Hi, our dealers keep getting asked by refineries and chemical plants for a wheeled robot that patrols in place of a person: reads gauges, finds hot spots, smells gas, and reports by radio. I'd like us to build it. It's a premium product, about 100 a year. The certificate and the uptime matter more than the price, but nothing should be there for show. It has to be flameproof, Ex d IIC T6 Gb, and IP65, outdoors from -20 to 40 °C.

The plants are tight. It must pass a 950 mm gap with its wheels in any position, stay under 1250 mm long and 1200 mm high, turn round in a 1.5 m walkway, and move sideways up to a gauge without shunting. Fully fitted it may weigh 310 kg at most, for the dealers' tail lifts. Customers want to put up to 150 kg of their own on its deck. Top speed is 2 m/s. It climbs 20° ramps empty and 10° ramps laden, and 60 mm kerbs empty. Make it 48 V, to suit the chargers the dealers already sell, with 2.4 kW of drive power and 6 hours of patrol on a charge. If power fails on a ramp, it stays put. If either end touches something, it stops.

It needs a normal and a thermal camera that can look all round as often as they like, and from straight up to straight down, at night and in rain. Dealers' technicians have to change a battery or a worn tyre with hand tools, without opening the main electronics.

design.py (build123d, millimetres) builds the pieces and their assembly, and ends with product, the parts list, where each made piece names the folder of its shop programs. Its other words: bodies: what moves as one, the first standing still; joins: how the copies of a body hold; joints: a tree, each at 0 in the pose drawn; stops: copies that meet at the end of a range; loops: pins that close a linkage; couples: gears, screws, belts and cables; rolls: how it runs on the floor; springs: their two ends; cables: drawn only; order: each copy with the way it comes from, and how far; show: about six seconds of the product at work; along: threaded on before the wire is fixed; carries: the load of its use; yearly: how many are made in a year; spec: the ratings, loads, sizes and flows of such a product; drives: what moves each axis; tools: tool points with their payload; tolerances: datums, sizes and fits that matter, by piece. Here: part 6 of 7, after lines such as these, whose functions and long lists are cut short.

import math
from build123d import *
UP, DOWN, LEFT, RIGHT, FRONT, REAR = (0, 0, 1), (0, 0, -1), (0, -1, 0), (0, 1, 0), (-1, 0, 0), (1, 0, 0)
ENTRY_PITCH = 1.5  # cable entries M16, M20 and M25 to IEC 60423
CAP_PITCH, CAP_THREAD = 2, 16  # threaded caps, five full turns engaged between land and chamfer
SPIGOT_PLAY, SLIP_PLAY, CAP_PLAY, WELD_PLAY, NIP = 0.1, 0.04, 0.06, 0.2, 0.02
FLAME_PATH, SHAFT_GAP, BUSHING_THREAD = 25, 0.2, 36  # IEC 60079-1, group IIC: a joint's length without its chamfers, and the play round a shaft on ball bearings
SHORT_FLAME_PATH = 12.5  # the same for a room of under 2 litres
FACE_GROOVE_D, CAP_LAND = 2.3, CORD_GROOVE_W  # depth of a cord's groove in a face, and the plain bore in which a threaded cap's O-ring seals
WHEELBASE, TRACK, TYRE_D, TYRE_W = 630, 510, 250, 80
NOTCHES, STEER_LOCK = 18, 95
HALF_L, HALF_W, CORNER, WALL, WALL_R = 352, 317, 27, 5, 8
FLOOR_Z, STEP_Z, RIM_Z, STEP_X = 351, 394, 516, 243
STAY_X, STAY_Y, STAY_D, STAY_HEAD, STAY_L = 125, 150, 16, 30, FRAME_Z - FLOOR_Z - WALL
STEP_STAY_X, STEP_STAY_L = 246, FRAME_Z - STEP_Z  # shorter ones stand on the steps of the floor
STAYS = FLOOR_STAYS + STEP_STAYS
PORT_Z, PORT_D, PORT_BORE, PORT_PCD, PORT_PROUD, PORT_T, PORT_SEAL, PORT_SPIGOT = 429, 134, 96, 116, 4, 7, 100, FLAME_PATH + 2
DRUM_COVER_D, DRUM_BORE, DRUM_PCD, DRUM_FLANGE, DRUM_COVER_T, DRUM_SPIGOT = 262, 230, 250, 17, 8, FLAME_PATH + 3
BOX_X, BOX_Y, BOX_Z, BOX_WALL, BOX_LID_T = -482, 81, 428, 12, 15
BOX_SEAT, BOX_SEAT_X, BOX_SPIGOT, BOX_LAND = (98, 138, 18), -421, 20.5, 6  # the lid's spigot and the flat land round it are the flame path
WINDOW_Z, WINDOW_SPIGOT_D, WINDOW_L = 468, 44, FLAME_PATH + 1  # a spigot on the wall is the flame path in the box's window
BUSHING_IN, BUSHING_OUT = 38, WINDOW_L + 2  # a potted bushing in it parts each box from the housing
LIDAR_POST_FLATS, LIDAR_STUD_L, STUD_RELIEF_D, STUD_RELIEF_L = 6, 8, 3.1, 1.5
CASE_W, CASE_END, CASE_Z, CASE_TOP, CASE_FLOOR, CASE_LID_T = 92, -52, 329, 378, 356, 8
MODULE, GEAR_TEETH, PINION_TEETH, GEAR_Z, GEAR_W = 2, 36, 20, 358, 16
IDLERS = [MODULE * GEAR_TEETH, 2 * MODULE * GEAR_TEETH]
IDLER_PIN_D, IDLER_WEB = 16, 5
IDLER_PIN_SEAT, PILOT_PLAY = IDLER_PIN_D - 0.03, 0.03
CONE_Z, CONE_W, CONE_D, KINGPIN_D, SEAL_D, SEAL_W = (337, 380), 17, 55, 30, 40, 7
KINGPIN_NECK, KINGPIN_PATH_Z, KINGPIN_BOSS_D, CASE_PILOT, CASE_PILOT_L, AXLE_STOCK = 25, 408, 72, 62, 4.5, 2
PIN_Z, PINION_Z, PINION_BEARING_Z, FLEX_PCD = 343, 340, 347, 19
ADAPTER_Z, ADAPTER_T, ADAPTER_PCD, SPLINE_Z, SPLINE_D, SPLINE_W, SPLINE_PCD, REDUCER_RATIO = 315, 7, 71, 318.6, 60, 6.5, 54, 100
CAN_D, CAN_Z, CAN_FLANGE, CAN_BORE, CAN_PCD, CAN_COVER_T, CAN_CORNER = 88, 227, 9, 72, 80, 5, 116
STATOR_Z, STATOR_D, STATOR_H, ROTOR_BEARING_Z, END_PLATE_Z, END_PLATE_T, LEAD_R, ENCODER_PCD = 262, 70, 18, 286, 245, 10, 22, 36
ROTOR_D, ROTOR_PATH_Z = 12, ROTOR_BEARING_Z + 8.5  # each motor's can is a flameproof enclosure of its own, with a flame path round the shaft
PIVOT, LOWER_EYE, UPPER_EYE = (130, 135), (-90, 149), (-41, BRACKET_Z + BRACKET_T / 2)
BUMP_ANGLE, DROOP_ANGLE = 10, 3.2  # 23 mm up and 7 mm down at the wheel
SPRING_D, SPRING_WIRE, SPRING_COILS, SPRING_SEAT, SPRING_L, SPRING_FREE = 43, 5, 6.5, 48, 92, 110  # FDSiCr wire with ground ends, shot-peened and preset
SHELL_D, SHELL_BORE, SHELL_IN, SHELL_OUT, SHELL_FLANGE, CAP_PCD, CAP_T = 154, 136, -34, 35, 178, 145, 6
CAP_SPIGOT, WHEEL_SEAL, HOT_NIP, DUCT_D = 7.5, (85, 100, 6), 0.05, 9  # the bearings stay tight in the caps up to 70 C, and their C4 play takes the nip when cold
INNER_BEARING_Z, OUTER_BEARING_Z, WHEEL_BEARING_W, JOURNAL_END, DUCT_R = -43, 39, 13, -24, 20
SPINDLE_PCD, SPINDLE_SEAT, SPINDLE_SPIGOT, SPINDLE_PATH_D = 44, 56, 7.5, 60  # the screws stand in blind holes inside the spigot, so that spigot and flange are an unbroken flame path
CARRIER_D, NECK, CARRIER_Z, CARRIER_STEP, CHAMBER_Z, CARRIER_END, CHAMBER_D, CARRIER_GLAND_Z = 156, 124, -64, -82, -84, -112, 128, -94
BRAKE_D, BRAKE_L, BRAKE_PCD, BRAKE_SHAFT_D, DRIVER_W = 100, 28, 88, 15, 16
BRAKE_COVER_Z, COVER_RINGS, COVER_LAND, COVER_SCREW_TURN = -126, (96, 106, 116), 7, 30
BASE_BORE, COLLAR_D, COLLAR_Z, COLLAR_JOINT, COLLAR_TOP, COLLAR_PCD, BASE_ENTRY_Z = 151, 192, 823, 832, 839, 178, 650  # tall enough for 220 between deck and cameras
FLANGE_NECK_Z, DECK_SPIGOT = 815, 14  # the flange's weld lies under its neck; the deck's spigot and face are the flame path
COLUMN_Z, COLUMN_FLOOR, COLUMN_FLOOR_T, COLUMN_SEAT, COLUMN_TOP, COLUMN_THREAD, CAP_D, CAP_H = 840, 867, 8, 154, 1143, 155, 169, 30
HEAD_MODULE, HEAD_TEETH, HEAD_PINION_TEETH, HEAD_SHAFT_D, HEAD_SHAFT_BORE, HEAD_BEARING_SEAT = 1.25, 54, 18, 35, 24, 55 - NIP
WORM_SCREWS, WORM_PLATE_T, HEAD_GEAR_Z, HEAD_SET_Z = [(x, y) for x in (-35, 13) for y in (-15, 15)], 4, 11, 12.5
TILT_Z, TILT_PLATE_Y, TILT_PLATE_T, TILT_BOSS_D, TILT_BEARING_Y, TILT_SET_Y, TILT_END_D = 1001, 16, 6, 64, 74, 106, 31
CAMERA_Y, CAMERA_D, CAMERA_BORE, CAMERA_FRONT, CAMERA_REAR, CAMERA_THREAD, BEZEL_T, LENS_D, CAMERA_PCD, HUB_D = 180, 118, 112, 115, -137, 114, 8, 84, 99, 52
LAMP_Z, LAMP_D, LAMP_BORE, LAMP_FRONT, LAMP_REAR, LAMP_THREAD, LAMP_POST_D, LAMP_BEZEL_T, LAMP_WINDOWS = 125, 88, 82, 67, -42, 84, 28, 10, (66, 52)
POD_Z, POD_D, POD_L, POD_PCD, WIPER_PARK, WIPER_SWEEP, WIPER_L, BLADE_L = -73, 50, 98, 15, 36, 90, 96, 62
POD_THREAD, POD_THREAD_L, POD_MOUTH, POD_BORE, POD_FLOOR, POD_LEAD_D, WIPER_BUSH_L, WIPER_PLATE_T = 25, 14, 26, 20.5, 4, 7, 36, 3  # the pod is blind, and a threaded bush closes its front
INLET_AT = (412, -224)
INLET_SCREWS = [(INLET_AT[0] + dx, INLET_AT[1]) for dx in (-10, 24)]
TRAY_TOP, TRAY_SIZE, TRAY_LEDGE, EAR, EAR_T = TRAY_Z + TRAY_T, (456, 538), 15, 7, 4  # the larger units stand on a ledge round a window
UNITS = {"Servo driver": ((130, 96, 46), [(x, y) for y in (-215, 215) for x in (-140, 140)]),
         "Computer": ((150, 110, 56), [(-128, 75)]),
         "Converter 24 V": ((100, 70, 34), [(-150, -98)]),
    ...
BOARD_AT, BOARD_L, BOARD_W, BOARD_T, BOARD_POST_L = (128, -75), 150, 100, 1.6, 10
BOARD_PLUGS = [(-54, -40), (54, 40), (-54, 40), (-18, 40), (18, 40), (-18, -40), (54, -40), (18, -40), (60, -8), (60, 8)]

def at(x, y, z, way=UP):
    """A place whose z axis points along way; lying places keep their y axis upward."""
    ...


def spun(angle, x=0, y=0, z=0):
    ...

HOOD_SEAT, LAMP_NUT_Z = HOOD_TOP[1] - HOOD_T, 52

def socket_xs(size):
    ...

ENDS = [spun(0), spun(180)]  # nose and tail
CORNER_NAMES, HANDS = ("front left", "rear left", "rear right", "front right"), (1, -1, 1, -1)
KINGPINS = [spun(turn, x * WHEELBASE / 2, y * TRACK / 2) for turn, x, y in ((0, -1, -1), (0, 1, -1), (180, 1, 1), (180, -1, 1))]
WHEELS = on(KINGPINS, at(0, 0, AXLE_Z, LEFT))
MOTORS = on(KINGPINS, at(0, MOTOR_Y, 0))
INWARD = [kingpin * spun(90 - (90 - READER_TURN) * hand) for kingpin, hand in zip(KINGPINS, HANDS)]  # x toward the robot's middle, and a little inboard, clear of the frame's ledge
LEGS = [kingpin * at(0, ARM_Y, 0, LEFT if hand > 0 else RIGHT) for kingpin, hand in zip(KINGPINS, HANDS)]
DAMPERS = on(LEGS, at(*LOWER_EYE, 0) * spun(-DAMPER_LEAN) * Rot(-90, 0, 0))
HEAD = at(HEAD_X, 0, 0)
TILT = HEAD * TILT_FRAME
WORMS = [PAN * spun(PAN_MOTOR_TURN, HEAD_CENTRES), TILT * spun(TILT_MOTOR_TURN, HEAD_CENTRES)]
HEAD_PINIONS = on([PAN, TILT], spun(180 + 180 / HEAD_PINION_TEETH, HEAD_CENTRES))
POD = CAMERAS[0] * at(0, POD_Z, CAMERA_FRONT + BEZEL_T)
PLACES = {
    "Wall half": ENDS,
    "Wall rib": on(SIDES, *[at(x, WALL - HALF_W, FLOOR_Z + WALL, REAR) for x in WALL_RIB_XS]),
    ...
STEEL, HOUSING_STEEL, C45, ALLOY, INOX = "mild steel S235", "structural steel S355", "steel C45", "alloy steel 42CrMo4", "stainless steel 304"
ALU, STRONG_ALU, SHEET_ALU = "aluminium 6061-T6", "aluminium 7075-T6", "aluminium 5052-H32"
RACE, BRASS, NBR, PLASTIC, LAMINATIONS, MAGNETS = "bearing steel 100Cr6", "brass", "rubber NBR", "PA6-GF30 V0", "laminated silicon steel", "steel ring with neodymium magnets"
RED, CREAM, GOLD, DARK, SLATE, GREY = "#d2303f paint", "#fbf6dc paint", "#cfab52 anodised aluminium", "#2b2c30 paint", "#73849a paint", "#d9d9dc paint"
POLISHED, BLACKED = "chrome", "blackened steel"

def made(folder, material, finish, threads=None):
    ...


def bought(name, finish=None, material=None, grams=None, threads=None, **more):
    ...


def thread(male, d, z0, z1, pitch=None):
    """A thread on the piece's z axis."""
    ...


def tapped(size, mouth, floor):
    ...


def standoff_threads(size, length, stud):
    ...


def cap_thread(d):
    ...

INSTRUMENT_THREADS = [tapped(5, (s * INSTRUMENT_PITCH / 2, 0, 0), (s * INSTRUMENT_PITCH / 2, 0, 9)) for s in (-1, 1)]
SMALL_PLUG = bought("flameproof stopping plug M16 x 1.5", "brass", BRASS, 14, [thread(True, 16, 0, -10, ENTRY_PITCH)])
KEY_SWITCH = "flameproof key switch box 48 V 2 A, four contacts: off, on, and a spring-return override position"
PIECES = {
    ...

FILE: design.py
    "Carrier plug": SMALL_PLUG,
    "Spindle": made("spindle", ALLOY, "zinc steel"),
    "Spindle screw": bought("ISO4762 M6x16"),
    "Inner wheel bearing inner ring": bought("ball bearing 61911-2RS C4, 55 x 80 x 13", "steel", RACE, 57),
    "Inner wheel bearing outer ring": bought("ball bearing 61911-2RS C4, 55 x 80 x 13", "steel", RACE, 133),
    "Outer wheel bearing inner ring": bought("ball bearing 6006-2RS C4, 30 x 55 x 13", "steel", RACE, 36),
    "Outer wheel bearing outer ring": bought("ball bearing 6006-2RS C4, 30 x 55 x 13", "steel", RACE, 84),
    "Inner circlip": bought("external circlip DIN 471 55 x 2", BLACKED, "spring steel", 11, flexible=True),
    "Outer circlip": bought("external circlip DIN 471 30 x 1.5", BLACKED, "spring steel", 3.3, flexible=True),
    "Wheel seal": bought("rotary shaft seal 85 x 100 x 6, nbr", "black rubber", NBR, 24),
    "Stator key": bought("parallel key DIN 6885 A 8 x 7 x 32", "steel", C45, 13),
    "Hub stator": bought("frameless outer-rotor hub motor 122 x 48, 48 V 600 W, 37.5 N m for 10 minutes, potted, Hall sensors and thermistor", "steel", LAMINATIONS, 2345),
    "Hub windings": bought("frameless outer-rotor hub motor 122 x 48, 48 V 600 W, 37.5 N m for 10 minutes, potted, Hall sensors and thermistor", "copper", "copper", 465),
    "Hall board": bought("frameless outer-rotor hub motor 122 x 48, 48 V 600 W, 37.5 N m for 10 minutes, potted, Hall sensors and thermistor", "green", "FR4", 5),
    "Hub magnets": bought("frameless outer-rotor hub motor 122 x 48, 48 V 600 W, 37.5 N m for 10 minutes, potted, Hall sensors and thermistor", "nickel", MAGNETS, 890),
    "Rotor shell": made("rotor_shell", ALU, GOLD),
    "Inner cap": made("inner_cap", ALU, GOLD),
    "Hub cap": made("hub_cap", ALU, GOLD),
    "Inner cap screw": bought("ISO7380 M4x12"),
    "Hub cap screw": bought("ISO7380 M4x12"),
    "Rim": made("rim", ALU, DARK),
    "Tyre": made("tyre", "rubber NR", "#454446 rubber"),  # antistatic compound, which bleeds the chassis' charge to the ground
    "Rim screw": bought("ISO4762 M5x12"),
    "Brake shaft": made("brake_shaft", ALLOY, "steel"),
    "Brake shaft bearing inner ring": bought("BEARING 6802"),
    "Brake shaft bearing outer ring": bought("BEARING 6802"),
    "Brake key": bought("parallel key DIN 6885 A 5 x 5 x 20", "steel", C45, 4),
    "Brake body": bought("spring-applied twin-disc holding brake 50 N m, 24 V 25 W, bore 15, 100 x 28", BLACKED, STEEL, 1130, [tapped(3, (0, y, BRAKE_L), (0, y, BRAKE_L - 9)) for y in (-ENCODER_PCD / 2, ENCODER_PCD / 2)]),
    "Brake disc": bought("spring-applied twin-disc holding brake 50 N m, 24 V 25 W, bore 15, 100 x 28", "grey steel", STEEL, 210),
    "Brake screw": bought("ISO4762 M5x35"),
    "Wheel encoder": bought("on-axis magnetic encoder board 5 V, 14 bit", "green", "FR4", 6),
    "Wheel magnet": bought("MAGNET 6x3"),
    "Wheel encoder screw": bought("ISO4762 M3x12"),
    "Brake cover": made("brake_cover", ALU, GOLD),
    "Brake O-ring": bought("ORING 125x1.8"),
    "Brake cover screw": bought("ISO4762 M4x12"),
    "Head foot": made("head_foot", INOX, POLISHED),
    "Foot boss": made("foot_boss", INOX, "stainless steel"),
    "Foot gland": bought("flameproof cable gland M20 x 1.5, brass", "brass", BRASS, 95, [thread(True, 20, 0, -9, ENTRY_PITCH)]),
    "Head base": made("head_base", INOX, POLISHED),
    "Head flange": made("head_flange", INOX, POLISHED),
    "Head entry": made("head_entry", INOX, POLISHED),
    "Head gland": bought("flameproof cable gland M25 x 1.5, brass, with blanking plug", "brass", BRASS, 200, [thread(True, 25, 0, -9, ENTRY_PITCH)]),
    "Foot screw": bought("ISO10642 M6x20"),
    "Pan deck": made("pan_deck", INOX, POLISHED),
    "Collar screw": bought("ISO7380 M5x16"),
    "Head bearing inner ring": bought("ball bearing 61907-2RS, 35 x 55 x 10", "steel", RACE, 22),
    "Head bearing outer ring": bought("ball bearing 61907-2RS, 35 x 55 x 10", "steel", RACE, 52),
    "Head seal": bought("rotary shaft seal 40 x 55 x 7, nbr", "black rubber", NBR, 12),
    "Pan circlip": bought("external circlip DIN 471 35 x 1.5", BLACKED, "spring steel", 4, flexible=True),
    "Pan post": bought("hexagon standoff M5 x 50, male-female", "stainless steel", INOX, 31, standoff_threads(5, 50, 6)),
    "Pan motor plate": made("pan_motor_plate", SHEET_ALU, "aluminium"),
    "Pan plate screw": bought("ISO4762 M5x10"),
    "Worm motor": bought("self-locking worm gear servo motor 24 V 15 W, 20 rpm, 3.5 N m, with encoder", "zinc", "zinc", 410, [tapped(4, (x, y, 0), (x, y, -7)) for x, y in WORM_SCREWS]),
    "Worm motor shaft": bought("self-locking worm gear servo motor 24 V 15 W, 20 rpm, 3.5 N m, with encoder", "steel", STEEL, 22),
    "Pan motor screw": bought("ISO10642 M4x10"),
    "Tilt motor screw": bought("ISO10642 M4x12"),
    "Head pinion": made("head_pinion", C45, BLACKED),
    "Head gear": made("head_gear", C45, BLACKED),
    "Axis ring": bought("absolute magnetic encoder ring 60 x 46 x 2, 17 bit", "blackened steel", STEEL, 14),
    "Pan reader": bought("reading head for an absolute magnetic ring, 5 V, 4.5 high", "black plastic", PLASTIC, 6),
    "Tilt reader": bought("reading head for an absolute magnetic ring, 5 V, 2.5 high", "black plastic", PLASTIC, 6),
    "Axis reader screw": bought("ISO4762 M3x12"),
    "Pinion set screw": bought("ISO4026 M4x6"),
    "Gear set screw": bought("ISO4026 M5x8"),
    "Slip ring": bought("capsule slip ring 22 mm, 24 ways, 2 A and Ethernet", "black plastic", PLASTIC, 25),
    "Slip ring rotor": bought("capsule slip ring 22 mm, 24 ways, 2 A and Ethernet", "black plastic", PLASTIC, 6),
    "Slip ring screw": bought("ISO4762 M3x6"),
    "Turntable": made("turntable", INOX, POLISHED),
    "Column": made("column", INOX, POLISHED, [thread(False, COLUMN_THREAD, COLUMN_TOP - CAP_LAND, COLUMN_TOP - CAP_THREAD - 2, CAP_PITCH)]),
    "Column cap": made("column_cap", INOX, POLISHED, cap_thread(COLUMN_THREAD)),
    "Column O-ring": bought("ORING 150x3"),
    "Tilt boss": made("tilt_boss", INOX, POLISHED),
    "Tilt bracket": made("tilt_bracket", SHEET_ALU, "aluminium"),
    "Tilt bracket screw": bought("ISO4762 M5x12"),
    "Head driver": bought("pan-tilt driver board 24 V 5 A with a motor supply input of its own, 12 V 2 A converter for the cameras, lamp and wiper outputs and Ethernet switch", "#1d6b3a plastic", "FR4", 150),
    "Head driver screw": bought("ISO4762 M4x8"),
    "Tilt shaft": made("tilt_shaft", INOX, "stainless steel"),
    "Tilt stop pin": bought("hardened dowel pin ISO 8734 6 x 14", "steel", RACE, 3),
    "Camera hub": made("camera_hub", INOX, POLISHED),
    "Hub set screw": bought("ISO4026 M6x10"),
    "Left camera tube": made("left_camera_tube", INOX, POLISHED, [thread(False, CAMERA_THREAD, CAMERA_REAR + CAP_LAND, CAMERA_REAR + CAP_THREAD + 2, CAP_PITCH)]),
    "Right camera tube": made("right_camera_tube", INOX, POLISHED, [thread(False, CAMERA_THREAD, CAMERA_REAR + CAP_LAND, CAMERA_REAR + CAP_THREAD + 2, CAP_PITCH)]),
    "Camera bezel": made("camera_bezel", INOX, POLISHED),
    "Camera cap": made("camera_cap", INOX, POLISHED, cap_thread(CAMERA_THREAD)),
    "Camera O-ring": bought("ORING 109x3"),
    "Camera glass": bought("stepped toughened sight glass 88 x 10", "clear", "glass", 145),
    "Thermal window": bought("stepped germanium window 88 x 10, coated for 8 to 14 um", "#5a50a8 glass", "germanium", 310),
    "Zoom camera": bought("30x zoom camera module 12 V 5 W", "black paint", ALU, 420),
    "Zoom camera lens": bought("30x zoom camera module 12 V 5 W", "#3a2f8f plastic", "glass", 45),
    "Thermal camera": bought("thermal camera module 640 x 512, 12 V 3 W", "black paint", ALU, 420),
    "Thermal camera lens": bought("thermal camera module 640 x 512, 12 V 3 W", "#3a2f8f plastic", "glass", 45),
    "Camera screw": bought("ISO4762 M4x10"),
    "Left hood": made("left_hood", INOX, POLISHED),
    "Right hood": made("right_hood", INOX, POLISHED),
    "Hood spacer": made("hood_spacer", INOX, POLISHED),
    "Hood screw": bought("ISO7380 M4x8"),
    "Lamp socket": made("lamp_socket", INOX, POLISHED, [thread(False, 16, HOOD_SEAT - CAP_LAND, LAMP_NUT_Z, ENTRY_PITCH)]),
    "Lamp post": made("lamp_post", INOX, POLISHED, [thread(True, 16, HOOD_SEAT - CAP_LAND, LAMP_NUT_Z - 10, ENTRY_PITCH)]),
    "Lamp post O-ring": bought("ORING 13x1.8"),
    "Lamp nut": bought("thin nut ISO 8675 M16 x 1.5", "stainless steel", INOX, 18, [thread(False, 16, 0, 8, ENTRY_PITCH)]),
    "Lamp housing": made("lamp_housing", INOX, POLISHED, [thread(False, LAMP_THREAD, LAMP_FRONT - CAP_LAND, LAMP_FRONT - CAP_THREAD - 2, CAP_PITCH)]),
    "Left lamp bezel": made("left_lamp_bezel", INOX, POLISHED, cap_thread(LAMP_THREAD)),
    "Right lamp bezel": made("right_lamp_bezel", INOX, POLISHED, cap_thread(LAMP_THREAD)),
    "Lamp O-ring": bought("ORING 79x3"),
    "Frosted lamp glass": bought("frosted toughened glass disc 74 x 6", "#8b8b8e paint", "glass", 64),
    "Clear lamp glass": bought("toughened glass disc 74 x 6", "clear", "glass", 64),
    "Lamp module": bought("LED lamp module 24 V 8 W on its heat sink", "#4a62c8 paint", ALU, 260),
    "Lamp module screw": bought("ISO4762 M4x8"),
    "Wiper pod": made("wiper_pod", INOX, POLISHED, [thread(False, POD_THREAD, -CAP_LAND, -POD_THREAD_L - 2.5, ENTRY_PITCH)]),
    "Pod liner": bought("cable bush 5 x 6.9 x 8", "black plastic", "PA6", 0.2),
    "Wiper bush": made("wiper_bush", "brass C360", "nickel", [thread(True, POD_THREAD, -CAP_LAND, -POD_THREAD_L - 1, ENTRY_PITCH)]),
    "Wiper bush O-ring": bought("ORING 23x1.8"),
    "Wiper motor plate": made("wiper_motor_plate", INOX, "stainless steel"),
    "Wiper motor": bought("planetary gear motor 20 mm, 24 V 2 W, 30 rpm, 0.25 N m, with encoder", "nickel", STEEL, 70, [tapped(3, (x, 0, 0), (x, 0, -6.5)) for x in (-POD_PCD / 2, POD_PCD / 2)]),
    "Wiper motor shaft": bought("planetary gear motor 20 mm, 24 V 2 W, 30 rpm, 0.25 N m, with encoder", "steel", STEEL, 3),
    "Wiper motor screw": bought("ISO10642 M3x8"),
    "Wiper shaft": made("wiper_shaft", INOX, "stainless steel"),
    "Coupling screw": bought("ISO4026 M3x5"),
    "Wiper O-ring": bought("ORING 5x1.8"),
    "Wiper hub": made("wiper_hub", ALU, "black paint"),
    "Wiper spring": {**made("wiper_spring", "stainless spring steel 301", "black paint"), "flexible": True},
    "Wiper spring screw": bought("ISO7380 M3x6"),
    "Wiper arm": made("wiper_arm", ALU, "black paint"),
    "Wiper set screw": bought("ISO4026 M4x5"),
    "Wiper blade": made("wiper_blade", "rubber EPDM", "black rubber"),
    "Rack": made("rack", INOX, POLISHED),
    "Rack gusset": made("rack_gusset", INOX, POLISHED),
    "Rack screw": bought("ISO7380 M6x16"),
    "Gas detector": bought("flameproof four-gas detector 24 V 4 W, RS-485, with alarm beacon", POLISHED, INOX, 1900, INSTRUMENT_THREADS),
    "Beacon lens": bought("flameproof four-gas detector 24 V 4 W, RS-485, with alarm beacon", "#f01428 plastic", "PC", 12),
    "Sounder": bought("flameproof sounder 24 V 10 W", POLISHED, INOX, 2200, INSTRUMENT_THREADS),
    "Gas probe": bought("flameproof infrared methane probe 24 V 2 W, three-wire 4 to 20 mA", POLISHED, INOX, 600, [*INSTRUMENT_THREADS, {**tapped(4, (0, -44, 33), (0, -34, 33)), "d": 20, "pitch": ENTRY_PITCH}]),
    "Probe gland": bought("flameproof cable gland M20 x 1.5, brass, with blanking plug", "brass", BRASS, 95, [thread(True, 20, 0, -9, ENTRY_PITCH)]),
    "Instrument screw": bought("ISO4762 M5x10"),
    "Antenna floor": made("antenna_floor", SHEET_ALU, GREY),
    "Antenna housing": made("antenna_housing", SHEET_ALU, GREY),
    "Antenna housing end": made("antenna_housing_end", SHEET_ALU, GREY),
    "Floor screw": bought("ISO4762 M5x10"),
    "Housing screw": bought("ISO7380 M4x6"),
    "Antenna base": bought("flameproof glass-fibre antenna 400 mm", "chrome", BRASS, 110, [thread(True, 12, 0, -12)]),
    "Antenna": bought("flameproof glass-fibre antenna 400 mm", "#f1f1f3 plastic", "glass fibre", 90),
    "Antenna nut": bought("ISO4035 M12"),
    "Stop switch": bought("flameproof emergency stop switch 22 mm, two break contacts", "yellow plastic", PLASTIC, 70, [thread(True, 22, 0, -20, 1.5)]),
    "Stop button": bought("flameproof emergency stop switch 22 mm, two break contacts", "#e81c3c plastic", PLASTIC, 12),
    "Stop nut": bought("panel nut M22 x 1.5", "brass", BRASS, 10, [thread(False, 22, 0, 5, 1.5)]),
    "Inlet box": bought(KEY_SWITCH, GREY, ALU, 380, [*[tapped(5, (x - INLET_AT[0], 0, 0), (x - INLET_AT[0], 0, -9)) for x, y in INLET_SCREWS], {**tapped(4, (-4, -22, -76), (-4, -12, -76)), "d": 20, "pitch": ENTRY_PITCH}]),
    "Inlet key": bought(KEY_SWITCH, "black plastic", PLASTIC, 5),
    "Inlet gland": bought("flameproof cable gland M20 x 1.5, brass, with blanking plug", "brass", BRASS, 95, [thread(True, 20, 0, -9, ENTRY_PITCH)]),
    "Lidar post": made("lidar_post", "stainless steel 17-4PH", "stainless steel", [thread(True, 4, -STUD_RELIEF_L, -LIDAR_STUD_L)]),
}


def close_bore(d, z, x=0):
    return {"at": [x, 0, z], "d": d, "size": "JS7"}


def close_spigot(d, z, size="js7"):
    return {"at": [0, 0, z], "d": d, "size": size}


def close_flats(inset, z):
    """The four sides of a wiring box's seat or of its lid's spigot."""
    return [{"at": [BOX_SEAT_X + i * (BOX_SEAT[0] / 2 - inset), k * (BOX_SEAT[1] / 2 - inset), z], "place": 0.02} for i, k in ((-1, 0), (1, 0), (0, -1), (0, 1))]


def in_line(d, y, z):
    return {"at": [0, y, z], "d": d, "position": 0.025}


# Flame gaps at their widest, on the diameter, to IEC 60079-1 for group IIC: 0.15 at spigots, 0.1 at the hub motor's caps and brake cover, whose screws stand close by, 0.18 at the box lids, 0.25 round shafts.
# The idler pins dowel the gear case's lid, which carries the upper bearing and centres the kingpin in its flame path.
CLOSE_SIZES = {
    "Drum ring": [close_bore(DRUM_BORE, 0)],
    "Drum cover": [close_spigot(DRUM_BORE - SPIGOT_PLAY, -DRUM_SPIGOT / 2)],
    "Port ring": [close_bore(PORT_BORE, 0)],
    "Port cover": [close_spigot(PORT_BORE - SPIGOT_PLAY, -PORT_SPIGOT / 2)],
    "Bushing boss": [close_spigot(WINDOW_SPIGOT_D, -WINDOW_L / 2)],
    "Wiring box": [close_bore(WINDOW_SPIGOT_D + SPIGOT_PLAY, WINDOW_Z, -HALF_L - WINDOW_L / 2), *close_flats(0, RIM_Z - BOX_SPIGOT / 2)],
    "Box lid": close_flats(SPIGOT_PLAY / 2, -BOX_LID_T - BOX_SPIGOT / 2),
    "Kingpin boss": [close_bore(KINGPIN_NECK + SHAFT_GAP, KINGPIN_PATH_Z + FLAME_PATH / 2)],
    "Motor housing": [close_bore(CAN_BORE, END_PLATE_Z), close_bore(ROTOR_D, ROTOR_PATH_Z + SHORT_FLAME_PATH / 2)],
    "Motor cover": [close_spigot(CAN_BORE - SPIGOT_PLAY, END_PLATE_Z - SHORT_FLAME_PATH / 2)],
    "Rotor shaft": [close_spigot(ROTOR_D - SHAFT_GAP, ROTOR_PATH_Z + SHORT_FLAME_PATH / 2)],
    "Rotor shell": [close_bore(SHELL_BORE, z) for z in (SHELL_IN + CAP_SPIGOT / 2, SHELL_OUT - CAP_SPIGOT / 2)],
    "Hub cap": [close_spigot(SHELL_BORE - CAP_PLAY, SHELL_OUT - CAP_SPIGOT / 2)],
    "Inner cap": [close_spigot(SHELL_BORE - CAP_PLAY, SHELL_IN + CAP_SPIGOT / 2), close_bore(SPINDLE_PATH_D + SHAFT_GAP, INNER_BEARING_Z - SHORT_FLAME_PATH / 2)],
    "Spindle": [close_spigot(SPINDLE_SEAT - SPIGOT_PLAY, CARRIER_Z - SPINDLE_SPIGOT / 2), close_spigot(SPINDLE_PATH_D, INNER_BEARING_Z - SHORT_FLAME_PATH / 2)],
    "Motor carrier": [close_bore(SPINDLE_SEAT, CARRIER_Z - SPINDLE_SPIGOT / 2), close_bore(CHAMBER_D, CARRIER_END + COVER_LAND / 2)],
    "Brake cover": [close_spigot(CHAMBER_D - CAP_PLAY, CARRIER_END + COVER_LAND / 2)],
    "Head flange": [close_bore(BASE_BORE, COLLAR_JOINT - DECK_SPIGOT / 2)],
    "Pan deck": [close_spigot(BASE_BORE - SPIGOT_PLAY, COLLAR_JOINT - DECK_SPIGOT / 2), close_bore(HEAD_SHAFT_D + SHAFT_GAP, COLLAR_JOINT)],
    "Tilt boss": [close_bore(HEAD_SHAFT_D + SHAFT_GAP, TILT_BEARING_Y - FLAME_PATH / 2)],
    "Tilt shaft": [close_spigot(HEAD_SHAFT_D, TILT_BEARING_Y - FLAME_PATH / 2, "h7")],
    "Gear case": [in_line(CONE_D, 0, CONE_Z[0] + CONE_W / 2), *[in_line(IDLER_PIN_SEAT, y, PIN_Z + 6) for y in IDLERS]],
    "Gear case lid": [in_line(CONE_D, 0, CONE_Z[1] + 5), *[in_line(IDLER_PIN_D, y, CASE_TOP + 3) for y in IDLERS],
                      close_spigot(CASE_PILOT - PILOT_PLAY, CASE_TOP + CASE_LID_T + CASE_PILOT_L / 2, "h7")],
}


def each(names, part=0, of=1):
    """The copies of pieces (names parted by commas), or one corner's or end's share of them."""
    found = []
    for name in names.split(", "):
        count = len(PLACES[name]) // of
        found += [f"{name}-{part * count + k + 1}" for k in range(count)]
    return found


def place_of(copy):
    name, number = copy.rsplit("-", 1)
    return PLACES[name][int(number) - 1]


def point(frame, x=0, y=0, z=0):
    return [round(v, 4) for v in (frame * Location((x, y, z))).position]


def heading(frame, way=UP):
    return [round(v, 6) + 0 for v in (frame * Location(way)).position - frame.position]


# ---------------------------------------------------------------- what moves

BODIES, JOINTS, STOPS, LOOPS, COUPLES, SPRINGS, DRIVES = {"chassis": []}, [], [], [], [], [], []


def link(name, copies, parent, frame, way=UP, kind="hinge", **more):
    """A body, and the joint of the same name that carries it."""
    BODIES[name] = copies
    JOINTS.append({"name": name, "type": kind, "on": parent, "moves": name, "at": point(frame), "axis": heading(frame, way), **more})


for k, corner in enumerate(CORNER_NAMES):
    steering, arm, wheel, rod, damper = (f"{corner} {word}" for word in ("steering", "swing arm", "wheel", "damper rod", "damper"))
    outer_idler, inner_idler, pinion, rotor = (f"{corner} {word}" for word in ("outer idler", "inner idler", "pinion", "rotor"))
    idlers, needles, eye_bushes, eye_sleeves = (each(name, k, 4) for name in ("Idler", "Idler bearing", "Eye bush", "Eye sleeve"))
    link(steering, each("Kingpin, Kingpin bushing, Kingpin liner, Steering stop pin, Kingpin bearing cone, Kingpin key, Steering gear, Kingpin nut, Angle ring, Steering bracket, Bracket washer, Bracket screw, "
                        "Cable clip, Clip screw, Drop arm, Drop arm screw, Pivot bush, Upper eye screw", k, 4) + eye_sleeves[1:], "chassis", KINGPINS[k] * at(0, 0, GEAR_Z), range=[-STEER_LOCK, STEER_LOCK])
    link(outer_idler, [idlers[0], needles[0]], "chassis", KINGPINS[k] * at(0, IDLERS[0], GEAR_Z))
    link(inner_idler, [idlers[1], needles[1]], "chassis", KINGPINS[k] * at(0, IDLERS[1], GEAR_Z))
    link(pinion, each("Steering pinion, Pinion bearing inner ring, Pinion top bearing inner ring, Flexspline, Flexspline screw", k, 4), "chassis", MOTORS[k] * at(0, 0, GEAR_Z))
    link(rotor, each("Rotor shaft, Steering rotor, Rotor bearing inner ring, Wave generator, Generator washer, Generator screw, Motor magnet", k, 4), "chassis", MOTORS[k] * at(0, 0, STATOR_Z))
    link(arm, each("Swing arm, Pivot sleeve, Pivot washer, Pivot screw, Pivot nut, Lower eye screw, Lower eye nut, Motor carrier, Arm screw, Carrier gland, Carrier plug, Spindle, Spindle screw, Inner wheel bearing inner ring, "
                   "Outer wheel bearing inner ring, Inner circlip, Outer circlip, Stator key, Hub stator, Hub windings, Hall board, Brake shaft bearing outer ring, Brake body, Brake screw, "
                   "Wheel encoder, Wheel encoder screw, Brake cover, Brake O-ring, Brake cover screw", k, 4) + eye_sleeves[:1], steering, LEGS[k] * at(*PIVOT, 0), DOWN,
         range=[-DROOP_ANGLE, BUMP_ANGLE], holds_by="load")  # the ground moves it: up over a bump, down into a hollow
    link(wheel, each("Rotor shell, Hub magnets, Inner cap, Hub cap, Inner cap screw, Hub cap screw, Inner wheel bearing outer ring, Outer wheel bearing outer ring, Wheel seal, Rim, Tyre, "
                     "Rim screw, Brake shaft, Brake shaft bearing inner ring, Brake key, Brake disc, Wheel magnet", k, 4), arm, at(*point(WHEELS[k])), LEFT)
    link(rod, each("Damper rod", k, 4) + eye_bushes[1:], steering, LEGS[k] * at(*UPPER_EYE, 0))
    link(damper, each("Damper body, Preload collar", k, 4) + eye_bushes[:1], rod, DAMPERS[k], kind="slide")
    LOOPS.append({"between": [damper, arm], "at": point(DAMPERS[k]), "axis": heading(LEGS[k])})
    STOPS += [{"joint": arm, "at": end, "between": each("Damper body, Damper rod", k, 4)} for end in (-DROOP_ANGLE, BUMP_ANGLE)]
    SPRINGS.append({"copy": f"Spring-{k + 1}", "from": [damper, point(DAMPERS[k], z=SPRING_SEAT)], "to": [rod, point(DAMPERS[k], z=SPRING_SEAT + SPRING_L)]})
    COUPLES += [{"follows": outer_idler, "drive": steering, "ratio": -1, "between": [idlers[0], f"Steering gear-{k + 1}"]},
                {"follows": inner_idler, "drive": outer_idler, "ratio": -1, "between": idlers[::-1]},
                {"follows": pinion, "drive": inner_idler, "ratio": -GEAR_TEETH / PINION_TEETH, "between": [f"Steering pinion-{k + 1}", idlers[1]]},
                {"follows": rotor, "drive": pinion, "ratio": -REDUCER_RATIO, "between": each("Wave generator, Flexspline", k, 4), "unit": True}]
    DRIVES += [{"joint": steering, "by": each("Steering stator, Steering rotor", k, 4), "rated": 40, "peak": 80, "speed": 110},
               {"joint": wheel, "by": each("Hub stator, Hub magnets", k, 4), "rated": 37.5, "peak": 70, "speed": 918, "brake": True}]

link("pan", [*each("Turntable, Column, Column cap, Column O-ring, Tilt boss, Tilt bracket, Tilt bracket screw, Tilt motor screw, Head driver, Head driver screw, Slip ring rotor, Pan circlip, Tilt reader"),
             *each("Head gear, Axis ring, Gear set screw, Head bearing inner ring", 0, 2), *each("Worm motor, Axis reader screw, Head bearing outer ring", 1, 2), *each("Head seal")[1:]], "chassis", HEAD * at(0, 0, COLLAR_TOP))
link("tilt", [*each("Tilt shaft, Tilt stop pin, Camera hub, Hub set screw, Left camera tube, Right camera tube, Camera bezel, Camera cap, Camera O-ring, Camera glass, Thermal window, Zoom camera, Zoom camera lens, Thermal camera, Thermal camera lens, "
                    "Camera screw, Left hood, Right hood, Hood spacer, Hood screw, Lamp socket, Lamp post, Lamp post O-ring, Lamp housing, Left lamp bezel, Right lamp bezel, Frosted lamp glass, Clear lamp glass, "
                    "Lamp O-ring, Lamp nut, Lamp module, Lamp module screw, Wiper pod, Pod liner, Wiper bush, Wiper bush O-ring, Wiper motor plate, Wiper motor, Wiper motor screw"), *each("Head gear, Axis ring, Gear set screw, Head bearing inner ring", 1, 2)], "pan", TILT, range=[-90, 90])
link("wiper", each("Wiper motor shaft, Wiper shaft, Coupling screw, Wiper O-ring, Wiper hub, Wiper spring, Wiper spring screw, Wiper arm, Wiper set screw, Wiper blade"), "tilt", POD, range=[0, WIPER_SWEEP])
for k, (axis, parent, speed) in enumerate((("pan", "chassis", 40), ("tilt", "pan", 30))):
    link(f"{axis} pinion", each("Worm motor shaft, Head pinion, Pinion set screw", k, 2), parent, HEAD_PINIONS[k])
    COUPLES.append({"follows": f"{axis} pinion", "drive": axis, "ratio": -HEAD_TEETH / HEAD_PINION_TEETH, "between": each("Head pinion, Head gear", k, 2)})
    DRIVES.append({"joint": axis, "by": each("Worm motor, Worm motor shaft", k, 2), "rated": 10, "peak": 20, "speed": speed})
DRIVES.append({"joint": "wiper", "by": each("Wiper motor, Wiper motor shaft"), "rated": 0.25, "peak": 0.5, "speed": 180})

# ---------------------------------------------------------------- welded, glued and pressed


def joined(how, names, partners):
    """Each copy to its partner; the longer list is shared evenly among the shorter."""
    a, b = (each(n) if isinstance(n, str) else n for n in (names, partners))
    count = max(len(a), len(b))
    return [[a[k * len(a) // count], b[k * len(b) // count], how] for k in range(count)]


CORNER_WALLS, CORNER_PLATES = ([f"{name}-{k}" for k in (1, 2, 2, 1)] for name in ("Wall half", "Axle plate"))
WELDS = [("Wall half", "Floor pan"), (["Wall half-1"], ["Wall half-2"]), ("Axle plate", "Floor pan"), ("Axle plate", "Wall half"), ("Top frame", "Wall half"),
         ("Floor rib", "Floor pan"), ("Stay", "Floor pan"), (each("Stay", 1, 3), "Floor rib"), ("Step stay", "Axle plate"),
         ("Wall rib", "Floor pan"), ("Wall rib", CORNER_WALLS), ("Wall rib", "Top frame"), ("Kingpin boss", CORNER_PLATES), ("Reader post", CORNER_PLATES), ("Screw well", "Wall half"),
         ("Case boss", "Axle plate"), ([boss for boss in each("Case boss") if abs(place_of(boss).position.X) > WHEELBASE / 2], "Wall half"), ("Lead boss", "Wall half"), ("Bushing boss", "Wall half"),
         ("Port ring", ["Wall half-1"]), ("Port ring", ["Wall half-2"]), ("Battery rail", ["Battery frame-1"]), ("Battery rail", ["Battery frame-2"]), ("Foot boss", "Head foot"),
         ("Tray boss", "Floor pan"), ("Sill", "Floor pan"), ("Lifting lug", "Sill"), ("Neck", "Floor pan"), ("Neck", "Drum"), ("Saddle side", "Floor pan"), ("Saddle end", "Floor pan"),
         ("Saddle side", "Drum"), ("Saddle end", "Drum"), ("Drum ring", "Drum"), ("Battery frame", "Drum"),
         ("Left cheek, Right cheek, Cowl recess", "Cowl"), ("Cowl corner", "Left cheek, Right cheek"), ("Side boss", "Wiring box"), ("Drop boss", "Wiring box"),
         ("Hanger upright", "Hanger plate"), ("Hanger tie", "Hanger upright"), ("Front hanger arm, Rear hanger arm", ["Hanger upright-1", "Hanger upright-2", "Hanger upright-4", "Hanger upright-3"]),
         ("Front hanger arm, Rear hanger arm", "Bumper bar"), ("Bumper end", "Bumper bar"),
         ("Head foot, Head flange, Head entry", "Head base"), ("Turntable, Tilt boss", "Column"), ("Wiper pod", ["Left camera tube-1", "Camera bezel-1"]), ("Lamp post", "Lamp housing"),
         *[(name, "Left camera tube, Right camera tube") for name in ("Camera hub", "Camera bezel", "Lamp socket", "Hood spacer")], ("Rack gusset", "Rack"), ("Antenna housing end", "Antenna housing")]
BONDS = [("Corner guard", CORNER_WALLS), ("Light strip", "Corner guard"), ("Left shoulder panel", "Left cheek"), ("Right shoulder panel", "Right cheek"), ("Lidar glass", "Lidar base, Lidar cap"),
         ("Angle ring", "Kingpin"), ("Axis ring", "Head gear"), ("Battery pad", ["Battery frame-2"]), ("Steering stator", "Motor housing"), ("Steering rotor", "Rotor shaft"), ("Motor magnet", "Rotor shaft"), ("Hub magnets", "Rotor shell"), ("Wheel magnet", "Brake shaft"),
         ("Slip ring rotor", "Turntable"), ("Camera glass, Thermal window", "Camera bezel"), ("Frosted lamp glass", "Left lamp bezel"), ("Clear lamp glass", "Right lamp bezel"), ("Wiper blade", "Wiper arm"),
         ("Upper eye screw", "Steering bracket"), ("Kingpin liner", "Kingpin"), ("Pod liner", "Wiper pod")]  # the screw with thread locker; the liners and the slip ring's rotor with silicone, which can be cut

PRESS_FITS = [("Kingpin seal", "Gear case"), ("Idler pin", "Gear case"), ("Idler bearing", "Idler"), ("Pivot bush", "Drop arm"), ("Pivot sleeve", "Swing arm"), ("Steering stop pin", "Kingpin"), ("Tilt stop pin", "Tilt shaft"),
              (each("Eye bush")[::2], "Damper body"), (each("Eye bush")[1::2], "Damper rod"), ("Wheel seal", "Inner cap"), ("Head seal", "Pan deck, Tilt boss"),
              ("Head bearing outer ring", ["Pan deck-1", "Pan deck-1", "Tilt boss-1", "Tilt boss-2"]), ("Head bearing inner ring", "Turntable, Tilt shaft"), ("Brake shaft bearing outer ring", "Motor carrier"),
              ("Brake shaft bearing inner ring", "Brake shaft"), ("Kingpin bearing cone", "Kingpin"),
              ("Rotor bearing outer ring", [f"{name}-{k + 1}" for k in range(4) for name in ("Motor housing", "Motor end plate")]), ("Rotor bearing inner ring", "Rotor shaft"),
              ("Pinion top bearing outer ring", "Gear case lid"), ("Pinion bearing inner ring", "Steering pinion"), ("Inner wheel bearing outer ring", "Inner cap"), ("Outer wheel bearing outer ring", "Hub cap")]
# The other screws of running gear and head get thread locker too, as do bushings and stopping plugs. The gear cases, which are no flameproof enclosures, get flange sealant;
# flame paths are left bare, and get a grease that doesn't harden. None of this holds a piece, so it is not listed as glue
JOINS = [join for how, pairs in (("weld", WELDS), ("glue", BONDS), ("press", PRESS_FITS), ("overmould", [("Tyre", "Rim")])) for pair in pairs for join in joined(how, *pair)]

# ---------------------------------------------------------------- order of assembly


def put(copies, way, travel):
    return [{"put": copies, "from": list(way), "travel": travel}]


def fit(copies, travel=60, way=UP):
    """Each copy comes along its own axis; those that come the same way share a step."""
    steps = {}
    for copy in copies:
        steps.setdefault(tuple(heading(place_of(copy), way)), []).append(copy)
    return [step for way, alike in steps.items() for step in put(alike, way, travel)]


def one_by_one(names, part, of, travel=60, way=UP):
    return [step for name in names.split(", ") for step in fit(each(name, part, of), travel, way)]


def group(name, first, steps, way, travel):
    """Built aside on its first piece, then put in as one."""
    return [{"group": name, "steps": [{"put": first}, *steps]}, *put([f"@{name}"], way, travel)]


def sealed_cover(name, cover, o_ring, way, travel):
    return group(name, cover, put(o_ring, [-v for v in way], 30), way, travel)


def steering_gearbox(k):
    own = lambda names: each(names, k, 4)
    cups, cones, idlers = own("Kingpin bearing cup"), own("Kingpin bearing cone"), own("Idler")
    steps = [*put([cups[0], cones[0]], DOWN, 40), *put(own("Kingpin seal"), DOWN, 20), *group(f"kingpin {k + 1}", own("Kingpin"), [*fit(own("Steering stop pin"), 20), *put(own("Kingpin bushing"), DOWN, 40)], DOWN, 135),
             {"put": own("Kingpin key"), "path": [heading(KINGPINS[k], (8, 0, 0)), [0, 0, 95]]}, *put(own("Steering gear"), UP, 105),
             *put(own("Pinion bearing inner ring, Pinion bearing outer ring"), UP, 50), *put(own("Steering pinion"), UP, 60), *put(own("Idler pin"), UP, 50),
             *put(idlers[:1], UP, 40), *put(idlers[1:], UP, 40), *put(own("Idler bearing"), UP, 40), *put(own("Pinion top bearing inner ring, Pinion top bearing outer ring"), UP, 20),
             *put(own("Gear case lid"), UP, 85), *fit(own("Case lid screw")), *put([cups[1], cones[1]], UP, 75), *put(own("Kingpin nut"), UP, 65),
             *put(own("Motor adapter"), DOWN, 30), *fit(own("Adapter screw")), *put(own("Flexspline, Circular spline"), DOWN, 50), *one_by_one("Flexspline screw, Spline screw", k, 4)]
    inward = heading(INWARD[k], (60, 0, 0))
    return [*group(f"gearbox {k + 1}", own("Gear case"), steps, DOWN, 120), *fit(own("Case screw"), 80),
            {"put": own("Angle ring, Angle reader"), "path": [[0, 0, 30], inward, [0, 0, 130]]}, *fit(own("Reader screw"), 130), {"put": own("Kingpin liner"), "path": [[0, 0, 14], inward, [0, 0, 130]]}]


def hub_motor(k):
    own, out, inboard = lambda names: each(names, k, 4), heading(WHEELS[k]), heading(WHEELS[k], DOWN)
    cap = [*put(own("Wheel seal"), inboard, 20), *put(own("Inner wheel bearing inner ring, Inner wheel bearing outer ring"), out, 30)]
    arm = [*put(own("Motor carrier"), inboard, 50), *one_by_one("Arm screw, Carrier gland, Carrier plug", k, 4)]
    steps = [*group(f"inner cap {k + 1}", own("Inner cap"), cap, out, 130), *put(own("Inner circlip"), out, 100), *fit(own("Stator key"), 30, REAR), *put(own("Rotor shell"), out, 110),
             *fit(own("Inner cap screw")), *put(own("Hub stator, Hub windings, Hall board, Hub magnets"), out, 110), *put(own("Outer wheel bearing inner ring, Outer wheel bearing outer ring"), out, 40),
             *put(own("Outer circlip"), out, 20), *put(own("Brake shaft"), out, 190), *put(own("Hub cap"), out, 50), *fit(own("Hub cap screw")),
             *group(f"swing arm {k + 1}", own("Swing arm"), arm, inboard, 90), *fit(own("Spindle screw")), *put(own("Brake shaft bearing inner ring, Brake shaft bearing outer ring"), inboard, 50),
             {"put": own("Brake key"), "path": [heading(WHEELS[k], (8, 0, 0)), heading(WHEELS[k], (0, 0, -50))]}, *put(own("Brake body, Brake disc"), inboard, 50),
             *one_by_one("Brake screw, Wheel magnet, Wheel encoder, Wheel encoder screw", k, 4), *sealed_cover(f"brake cover {k + 1}", own("Brake cover"), own("Brake O-ring"), inboard, 40), *fit(own("Brake cover screw"))]
    return group(f"hub motor {k + 1}", own("Spindle"), steps, DOWN, 220)


def leg(k):
    own, down_the_damper = lambda names: each(names, k, 4), heading(DAMPERS[k], DOWN)
    return [*group(f"bracket {k + 1}", own("Steering bracket"), [*put(own("Drop arm"), DOWN, 30), *one_by_one("Drop arm screw, Pivot bush", k, 4)], DOWN, 220),
            *one_by_one("Bracket washer, Bracket screw", k, 4), *fit(own("Cable clip"), 30, DOWN), *fit(own("Clip screw")),
            *hub_motor(k), *put(own("Pivot sleeve"), heading(WHEELS[k]), 60), *one_by_one("Pivot washer, Pivot screw, Pivot nut", k, 4, 75),
            *group(f"damper {k + 1}", own("Damper body, Damper rod"), [*put(own("Spring"), down_the_damper, 160), *put(own("Preload collar"), down_the_damper, 80),
                                                                       *one_by_one("Eye bush, Eye sleeve", k, 4, 20)], heading(LEGS[k], FRONT), 140),
            *one_by_one("Upper eye screw, Lower eye screw, Lower eye nut", k, 4, 42),
            *group(f"tyre {k + 1}", own("Rim"), [{"put": own("Tyre"), "in_place": "poured"}], heading(WHEELS[k]), 130),  # the tyre is compression moulded on its rim
            *fit(own("Rim screw"))]


def steering_motor(k):
    own = lambda names: each(names, k, 4)
    upper, lower = zip(own("Rotor bearing inner ring"), own("Rotor bearing outer ring"))
    steps = [*put(list(upper), DOWN, 90), *put(own("Rotor shaft"), DOWN, 110), *put(own("Steering stator, Steering windings, Steering rotor"), DOWN, 80), *put(list(lower), DOWN, 40),
             *put(own("Motor end plate"), DOWN, 40), *put(own("Motor magnet"), DOWN, 30), *one_by_one("Motor encoder, Motor encoder screw", k, 4),
             *sealed_cover(f"motor cover {k + 1}", own("Motor cover"), own("Motor O-ring"), DOWN, 30), *one_by_one("Motor cover screw, Motor gland", k, 4),
             *put(own("Wave generator"), UP, 30), *one_by_one("Generator washer, Generator screw", k, 4)]
    return [*group(f"steering motor {k + 1}", own("Motor housing"), steps, DOWN, 320), *fit(own("Motor screw"), 110)]


def end_of_the_robot(k):
    own, out = lambda names: each(names, k, 2), heading(ENDS[k], FRONT)
    arms = each(("Front hanger arm", "Rear hanger arm")[k])
    hanger = [*put(own("Hanger upright"), DOWN, 30), *put(own("Hanger tie"), out, 40), *put(arms, out, 30), *put(own("Bumper bar"), out, 30), *fit(own("Bumper end")),
              *put(own("Safety edge"), out, 30), *fit(own("Edge screw"))]
    box = [*one_by_one("Side boss, Drop boss, Drop gland, Spare gland, Wall cord", k, 2), *one_by_one(("Side gland, Stopping plug", "Rack gland, Charging socket")[k], 0, 1)]
    return [*group(f"wiring box {k + 1}", own("Wiring box"), box, out, 120), *one_by_one("Box screw, Well plug", k, 2),
            {"put": own("Wall bushing"), "path": [heading(ENDS[k], move) for move in ((58, 0, 0), (0, 60, 0), (22, 0, 0), (0, 0, 80))]},
            *group(f"bumper {k + 1}", own("Hanger plate"), hanger, DOWN, 400), *fit(own("Hanger screw")), *fit(own("Box lid cord")),
            *group(f"box lid {k + 1}", own("Box lid"), fit(own("Box gland")), UP, 60), *fit(own("Box lid screw"))]


def worm_drive(k):
    own = lambda names: each(names, k, 2)
    return [*put(own("Worm motor, Worm motor shaft"), heading(WORMS[k], DOWN), 50), *fit(each(("Pan motor screw", "Tilt motor screw")[k])), *one_by_one("Head pinion, Pinion set screw", k, 2),
            *fit(each(("Pan reader", "Tilt reader")[k])), *fit(own("Axis reader screw"))]


def camera(k):
    own, side = lambda names: each(names, k, 2), ("Left", "Right")[k]
    module = each(("Zoom camera, Zoom camera lens", "Thermal camera, Thermal camera lens")[k])
    bezel = group(f"lamp bezel {k + 1}", each(f"{side} lamp bezel"), [*put(each(("Frosted lamp glass", "Clear lamp glass")[k]), REAR, 40), *put(own("Lamp O-ring"), REAR, 30)], FRONT, 40)
    lamp = [*put(own("Lamp post"), DOWN, 30), *put(own("Lamp post O-ring"), DOWN, 30), *one_by_one("Lamp module, Lamp module screw", k, 2, 120), *bezel]
    drive = [*fit(each("Wiper motor plate")), *fit(each("Wiper motor screw")), *fit(each("Wiper shaft")), *one_by_one("Coupling screw, Wiper O-ring", 0, 1)]
    wiper = [*put(each("Wiper pod"), DOWN, 30), {"put": each("Pod liner"), "path": [[0, 0, 12], [200, 0, 0]]},
             *group("wiper drive", each("Wiper motor, Wiper motor shaft"), drive, FRONT, 100),
             *group("wiper bush", each("Wiper bush"), fit(each("Wiper bush O-ring"), 20), FRONT, 60),
             *group("wiper", each("Wiper hub"), [*fit(each("Wiper spring")), *put(each("Wiper arm"), REAR, 20), *fit(each("Wiper spring screw")), *put(each("Wiper blade"), REAR, 20)], FRONT, 50), *fit(each("Wiper set screw"))]
    steps = [*fit(own("Camera hub"), 60, DOWN), *one_by_one("Camera bezel, Lamp socket, Hood spacer", k, 2), *put(each(("Camera glass", "Thermal window")[k]), REAR, 280), *put(module, REAR, 280), *fit(own("Camera screw"), 270),
             *(wiper if k == 0 else []), *put(each(f"{side} hood"), UP, 80), *fit(own("Hood screw")), *group(f"lamp {k + 1}", own("Lamp housing"), lamp, UP, 40),
             {"put": own("Lamp nut"), "path": [[0, 0, -14], [170, 0, 0]]}, *sealed_cover(f"camera cap {k + 1}", own("Camera cap"), own("Camera O-ring"), REAR, 60)]
    return [*group(f"camera {k + 1}", each(f"{side} camera tube"), steps, (LEFT, RIGHT)[k], 60), *fit(own("Hub set screw"), 30)]


def head():
    bearings, seals = [list(rings) for rings in zip(each("Head bearing inner ring"), each("Head bearing outer ring"))], each("Head seal")
    column = [*put(each("Column"), UP, 30), *fit(each("Tilt boss")), *group("tilt drive", each("Tilt bracket"), worm_drive(1), UP, 310), *fit(each("Tilt bracket screw"), 310),
              *one_by_one("Head driver, Head driver screw", 0, 1, 310), *group("tilt gear", ["Head gear-2"], fit(["Axis ring-2"], 20, DOWN), UP, 200), *put(each("Tilt shaft"), LEFT, 240),
              *fit(["Gear set screw-2", "Tilt stop pin-1"], 150),
              *put(bearings[2], LEFT, 60), *put(bearings[3], RIGHT, 60), *put(seals[1:2], LEFT, 50), *put(seals[2:], RIGHT, 50)]
    plate = [*worm_drive(0), *put(each("Slip ring, Slip ring rotor"), UP, 30), *fit(each("Slip ring screw"))]
    deck = [*put(bearings[0], DOWN, 30), *put(bearings[1], UP, 30), *put(seals[:1], UP, 20), *group("column", each("Turntable"), column, UP, 90), *put(each("Pan circlip"), DOWN, 40),
            *group("pan gear", ["Head gear-1"], fit(["Axis ring-1"], 20, DOWN), DOWN, 40),
            *fit(["Gear set screw-1"], 90), *fit(each("Pan post")), *group("pan drive", each("Pan motor plate"), plate, DOWN, 70), *fit(each("Pan plate screw"))]
    base = [*put(each("Head base"), UP, 30), *one_by_one("Head flange, Head entry, Foot boss, Head gland, Foot gland", 0, 1)]
    foot_screws = [{"put": [copy], "path": [[0, 0, 30], heading(spun(45 + 90 * k), (40, 0, 0)), [0, 0, 100]]} for k, copy in enumerate(each("Foot screw"))]
    return [*group("head base", each("Head foot"), base, UP, 60), *foot_screws, *group("pan deck", each("Pan deck"), deck, UP, 130), *fit(each("Collar screw"), 340),
            *sealed_cover("column cap", each("Column cap"), each("Column O-ring"), UP, 60), *camera(0), *camera(1)]


CRADLE = group("cradle", ["Battery frame-1"], [*put(each("Battery rail"), RIGHT, 30), *put(["Battery frame-2"], RIGHT, 30)], LEFT, 560)
BATTERY_DRUM = group("drum", each("Drum"), [*CRADLE, *fit(each("Drum ring"), 100)], DOWN, 150)
HOUSING = [{"put": each("Floor pan")}, *one_by_one("Floor rib, Stay, Tray boss", 0, 1, 40), *fit(each("Wall half"), 370, FRONT), *put(each("Axle plate"), DOWN, 60),
           *put(each("Step stay, Wall rib"), UP, 170), *[step for k in range(2) for step in put(each("Case boss", k, 2), heading(ENDS[k], REAR), 20)],
           *put(each("Kingpin boss"), DOWN, 60), *put(each("Reader post"), UP, 130), *one_by_one("Lead boss, Port ring, Screw well", 0, 1), *fit(each("Bushing boss"), 60, DOWN), *put(each("Top frame"), UP, 30),
           *[step for name in ("Sill", "Lifting lug", "Saddle side", "Saddle end") for step in put(each(name), DOWN, 150)], *BATTERY_DRUM, *put(each("Neck"), UP, 190)]
ELECTRONICS = [*one_by_one(", ".join(["Neck bushing", "Electronics plate", "Tray screw", *UNITS, "Unit screw", "Board post", "Control board", "Board screw"]), 0, 1, 170),
               {"put": each("Plate grommet"), "path": [[0, -14, 0], [0, 0, -30], [0, -80, 0]]}, {"put": each("Battery pad"), "path": [[0, 0, -20], [0, 80, 0]]}, *fit(each("Battery"), 600), *fit(each("Battery screw"), 90)]
COVERS = [*one_by_one("Port O-ring, Drum O-ring, Port cover, Drum cover, Port screw, Drum washer, Drum screw", 0, 1, 80),
          *sealed_cover("lid", each("Lid"), each("Lid cord"), UP, 60), *one_by_one("Lid screw, Stay washer, Stay screw, Deck pillar", 0, 1), *put(each("Conduit clip"), UP, 40), *fit(each("Conduit clip screw")),
          *fit(each("Corner guard"), 60, (-0.707, -0.707, 0)), *fit(each("Light strip"), 60, (-0.707, -0.707, 0))]
COWL = group("cowl", each("Cowl"), [*put(each("Left cheek"), LEFT, 40), *put(each("Right cheek"), RIGHT, 40), *put(each("Cowl corner"), FRONT, 40), *put(each("Cowl recess"), DOWN, 60),
                                    *put(each("Left shoulder panel"), LEFT, 40), *put(each("Right shoulder panel"), RIGHT, 40)], UP, 120)
SCANNER = [*fit(each("Lidar foot")), *group("lidar", each("Lidar base"), one_by_one("Lidar, Lidar screw, Lidar plug, Lidar gland", 0, 1), UP, 80),
           *one_by_one("Lidar base screw, Lidar glass, Lidar post, Lidar cap, Lidar cap screw", 0, 1, 130)]
RACK = [*group("rack", each("Rack"), put(each("Rack gusset"), FRONT, 110), UP, 60), {"put": each("Rack screw"), "path": [[0, 0, 30], [-120, 0, 0]]}, *put(each("Gas detector, Beacon lens"), FRONT, 100),
        *one_by_one("Sounder, Gas probe, Probe gland, Instrument screw", 0, 1)]
ANTENNAS = [*put(each("Antenna floor"), UP, 80), *put(each("Inlet box, Inlet key"), DOWN, 30), *one_by_one("Floor screw, Inlet gland", 0, 1),
            *group("antennas", each("Antenna housing"), [*put(["Antenna housing end-1"], LEFT, 20), *put(["Antenna housing end-2"], RIGHT, 20), *put(each("Antenna base, Antenna"), UP, 30), *fit(each("Antenna nut")),
                                                         *put(each("Stop switch, Stop button"), UP, 60), *fit(each("Stop nut"))], UP, 80), *fit(each("Housing screw"))]
ORDER = [*HOUSING, *fit(each("Lead bushing")), *[step for stage in (steering_gearbox, leg, steering_motor) for k in range(4) for step in stage(k)], *end_of_the_robot(0), *end_of_the_robot(1), *ELECTRONICS, *COVERS,
         *SCANNER, *COWL, *RACK, *head(), *ANTENNAS]

#
# 48 V: LiFePO4 battery, 50 Ah, 100 A through its BMS. Both poles pass the neck's bushing; plus runs on through the 100 A main fuse and the isolator to the contactor, minus straight to the distribution block (16 mm2).
#   The key switch is wired to the isolator, which feeds itself from the battery and so closes from cold; the control board opens it after the computer has shut down.
#   The battery's data lead runs with plus as far as the isolator, and on with the isolator's own lead to the control board, which holds the drives off while the cells are below 5 degrees.
#   The distribution block has a switched branch behind the contactor for the four servo drivers (2 x 2.5 mm2 and a 25 A fuse each), and an unswitched one for both converters (15 A)
#   and the charging socket (25 A). Each driver holds its draw to 20 A, so that 4 x 20 and the converters' 9 A stay under 100; the peak of 70 N m is there up to about 0.8 m/s.
#   The charging socket is outside, on the rear wiring box. Its pins are dead until the plug closes its pilot contact, which also tells the control board to hold the drives off.
# 24 V, 15 A, through the fuse block: safety relay 1 A, brakes 5 A, head motors 5 A, head electronics and lamps 3 A, control board with gyroscope, light strips and rack 2 A.
# 12 V, 15 A, through the fuse block: computer 5 A, router 1 A, lidar 2 A.
# Each servo driver runs one corner: the hub motor (40 A peak, 21 A rated, 3 x 2.5 mm2 PTFE all the way to the stator), its Hall sensors, thermistor, encoder and 24 V brake by the hybrid
#   cable through the kingpin's bushing; the steering motor (15 A peak) and its encoder by the cable in the drop conduit; the kingpin's angle reader by a lead of its own.
#   Above the bushing the hybrid cable's cores run loose for 570, and take the steering's 95 degrees at 170 a metre. Between clamp and elbow 205 hang free, at a radius of 79 or more.
# The stop button and both safety edges lie in the safety relay's two channels. Its four outputs cut the contactor's coil (whose mirror contact it watches), both safe torque off inputs
#   of every driver, the 24 V of the four brakes, and the 24 V of the pan, tilt and wiper motors. The relay's override passes over the edges, never the button, while the robot
#   creeps back from what it touched. It is wired to two contacts of the key switch's spring-return position, which must close together and open between uses; it ends after 10 s,
#   and while it lasts the relay's two further outputs hold every driver at a safely limited 0.1 m/s. The control board only reads it, and cannot work it.
# The control board talks CAN to drivers, gyroscope and computer, feeds the gas detector (24 V, 0 V, RS-485) and the probe (24 V, 0 V, 4 to 20 mA), reads the key switch's second
#   contact, the charging pilot and the override's state, and switches the light strips and the sounder. The gas detector lights its own beacon.
# The head's two 24 V feeds (three ways of 2 A for the motors, two for the rest, five back) and Ethernet pass the slip ring to the head driver, which runs pan and tilt motors (2 A peak each),
#   wiper and lamps, reads both axis encoders, and makes the cameras' 12 V; the pan motor's and pan reader's leads go back through the slip ring.
# All that leaves the housing at nose or tail passes a potted bushing, and is unplugged in the wiring box; no cable passes the lid. Leads that share a way are drawn as one cable
CABLES = []
BLACK, RED_LEAD, ORANGE, BLUE, BRAID = "black rubber", "red rubber", "orange rubber", "blue rubber", "#d9dbe0 paint"


def via(frame, x, y, z, way, body="chassis"):
    size = math.hypot(*way)
    return [body, point(frame, x, y, z), heading(frame, tuple(v / size for v in way))]


def here(x, y, z, way, body="chassis"):
    return via(Location(), x, y, z, way, body)


def cable(d, finish, *through):
    CABLES.append({"d": d, "finish": finish, "through": list(through)})


def socket(name, index, copy=0, dx=0, dy=0):
    size, places = UNITS[name]
    return places[copy][0] + socket_xs(size)[index] + dx, places[copy][1] + dy, TRAY_TOP + size[2] + 6


def header(index):
    """One of the control board's plugs."""
    return BOARD_AT[0] + BOARD_PLUGS[index][0], BOARD_AT[1] + BOARD_PLUGS[index][1], TRAY_TOP + BOARD_POST_L + BOARD_T


def rising(start, toward, z, r):
    """Up from a socket, and over in a quarter circle toward a point."""
    way = (Vector(*toward[:2]) - Vector(*start[:2])).normalized()
    return [here(*start, UP), *([here(*start[:2], z - r, UP)] if z - r > start[2] + 3 else []), here(start[0] + way.X * r, start[1] + way.Y * r, z, (way.X, way.Y, 0))]


def backward(points):
    return [[body, p, [-v + 0 for v in way]] for body, p, way in points[::-1]]


def round_the_stays(d, a, b, z):
    """Points at which a cable from a to b gives way to the stays."""
    start, run, room = Vector(*a[:2]), Vector(*b[:2]) - Vector(*a[:2]), (STAY_HEAD + d) / 2 + 2
    way, points = run.normalized(), []
    across = Vector(-way.Y, way.X)
    for stay in sorted((Vector(*p) for p in STAYS), key=way.dot):
        off = across.dot(stay - start)
        if 0 < way.dot(stay - start) < run.length and abs(off) < room:
            aside = stay - across * math.copysign(room, off)
            points.append(here(aside.X, aside.Y, z, (way.X, way.Y, 0)))
    return points


def arch(d, a, b, z, r):
    """Up from a socket, and along at height z toward b."""
    stays = round_the_stays(d, a, b, z)
    return [*rising(a, stays[0][1] if stays else b, z, r), *stays]


def jumper(d, finish, a, b, z=0):
    """An arch from one socket to another."""
    r = min(3.5 * d, math.dist(a[:2], b[:2]) / 2 - 1)
    z = max(z, a[2] + r, b[2] + r)
    out = arch(d, a, b, z, r)
    cable(d, finish, *out, *backward(rising(b, out[-1][1] if round_the_stays(d, a, b, z) else a, z, r)))


def through_the_wall(k, d, finish, start, y, z, high, *tail):
    """From a socket past the step's middle stay to the bushing at nose or tail, and on from its other side; y and z are its place in the plugs."""
    end, z = ENDS[k], WINDOW_Z + z
    lane = math.copysign((STAY_HEAD + d) / 2 + 2, -start[1] if k else start[1])
    cable(d, finish, *arch(d, start, point(end, 30 - STEP_STAY_X, lane), high, 3.5 * d), via(end, -STEP_STAY_X - 4, lane, high, (-1, -lane / 60, 0)), via(end, BUSHING_IN - HALF_L, y, z, FRONT))
    cable(d, finish, via(end, -HALF_L - BUSHING_OUT, y, z, FRONT), *tail)
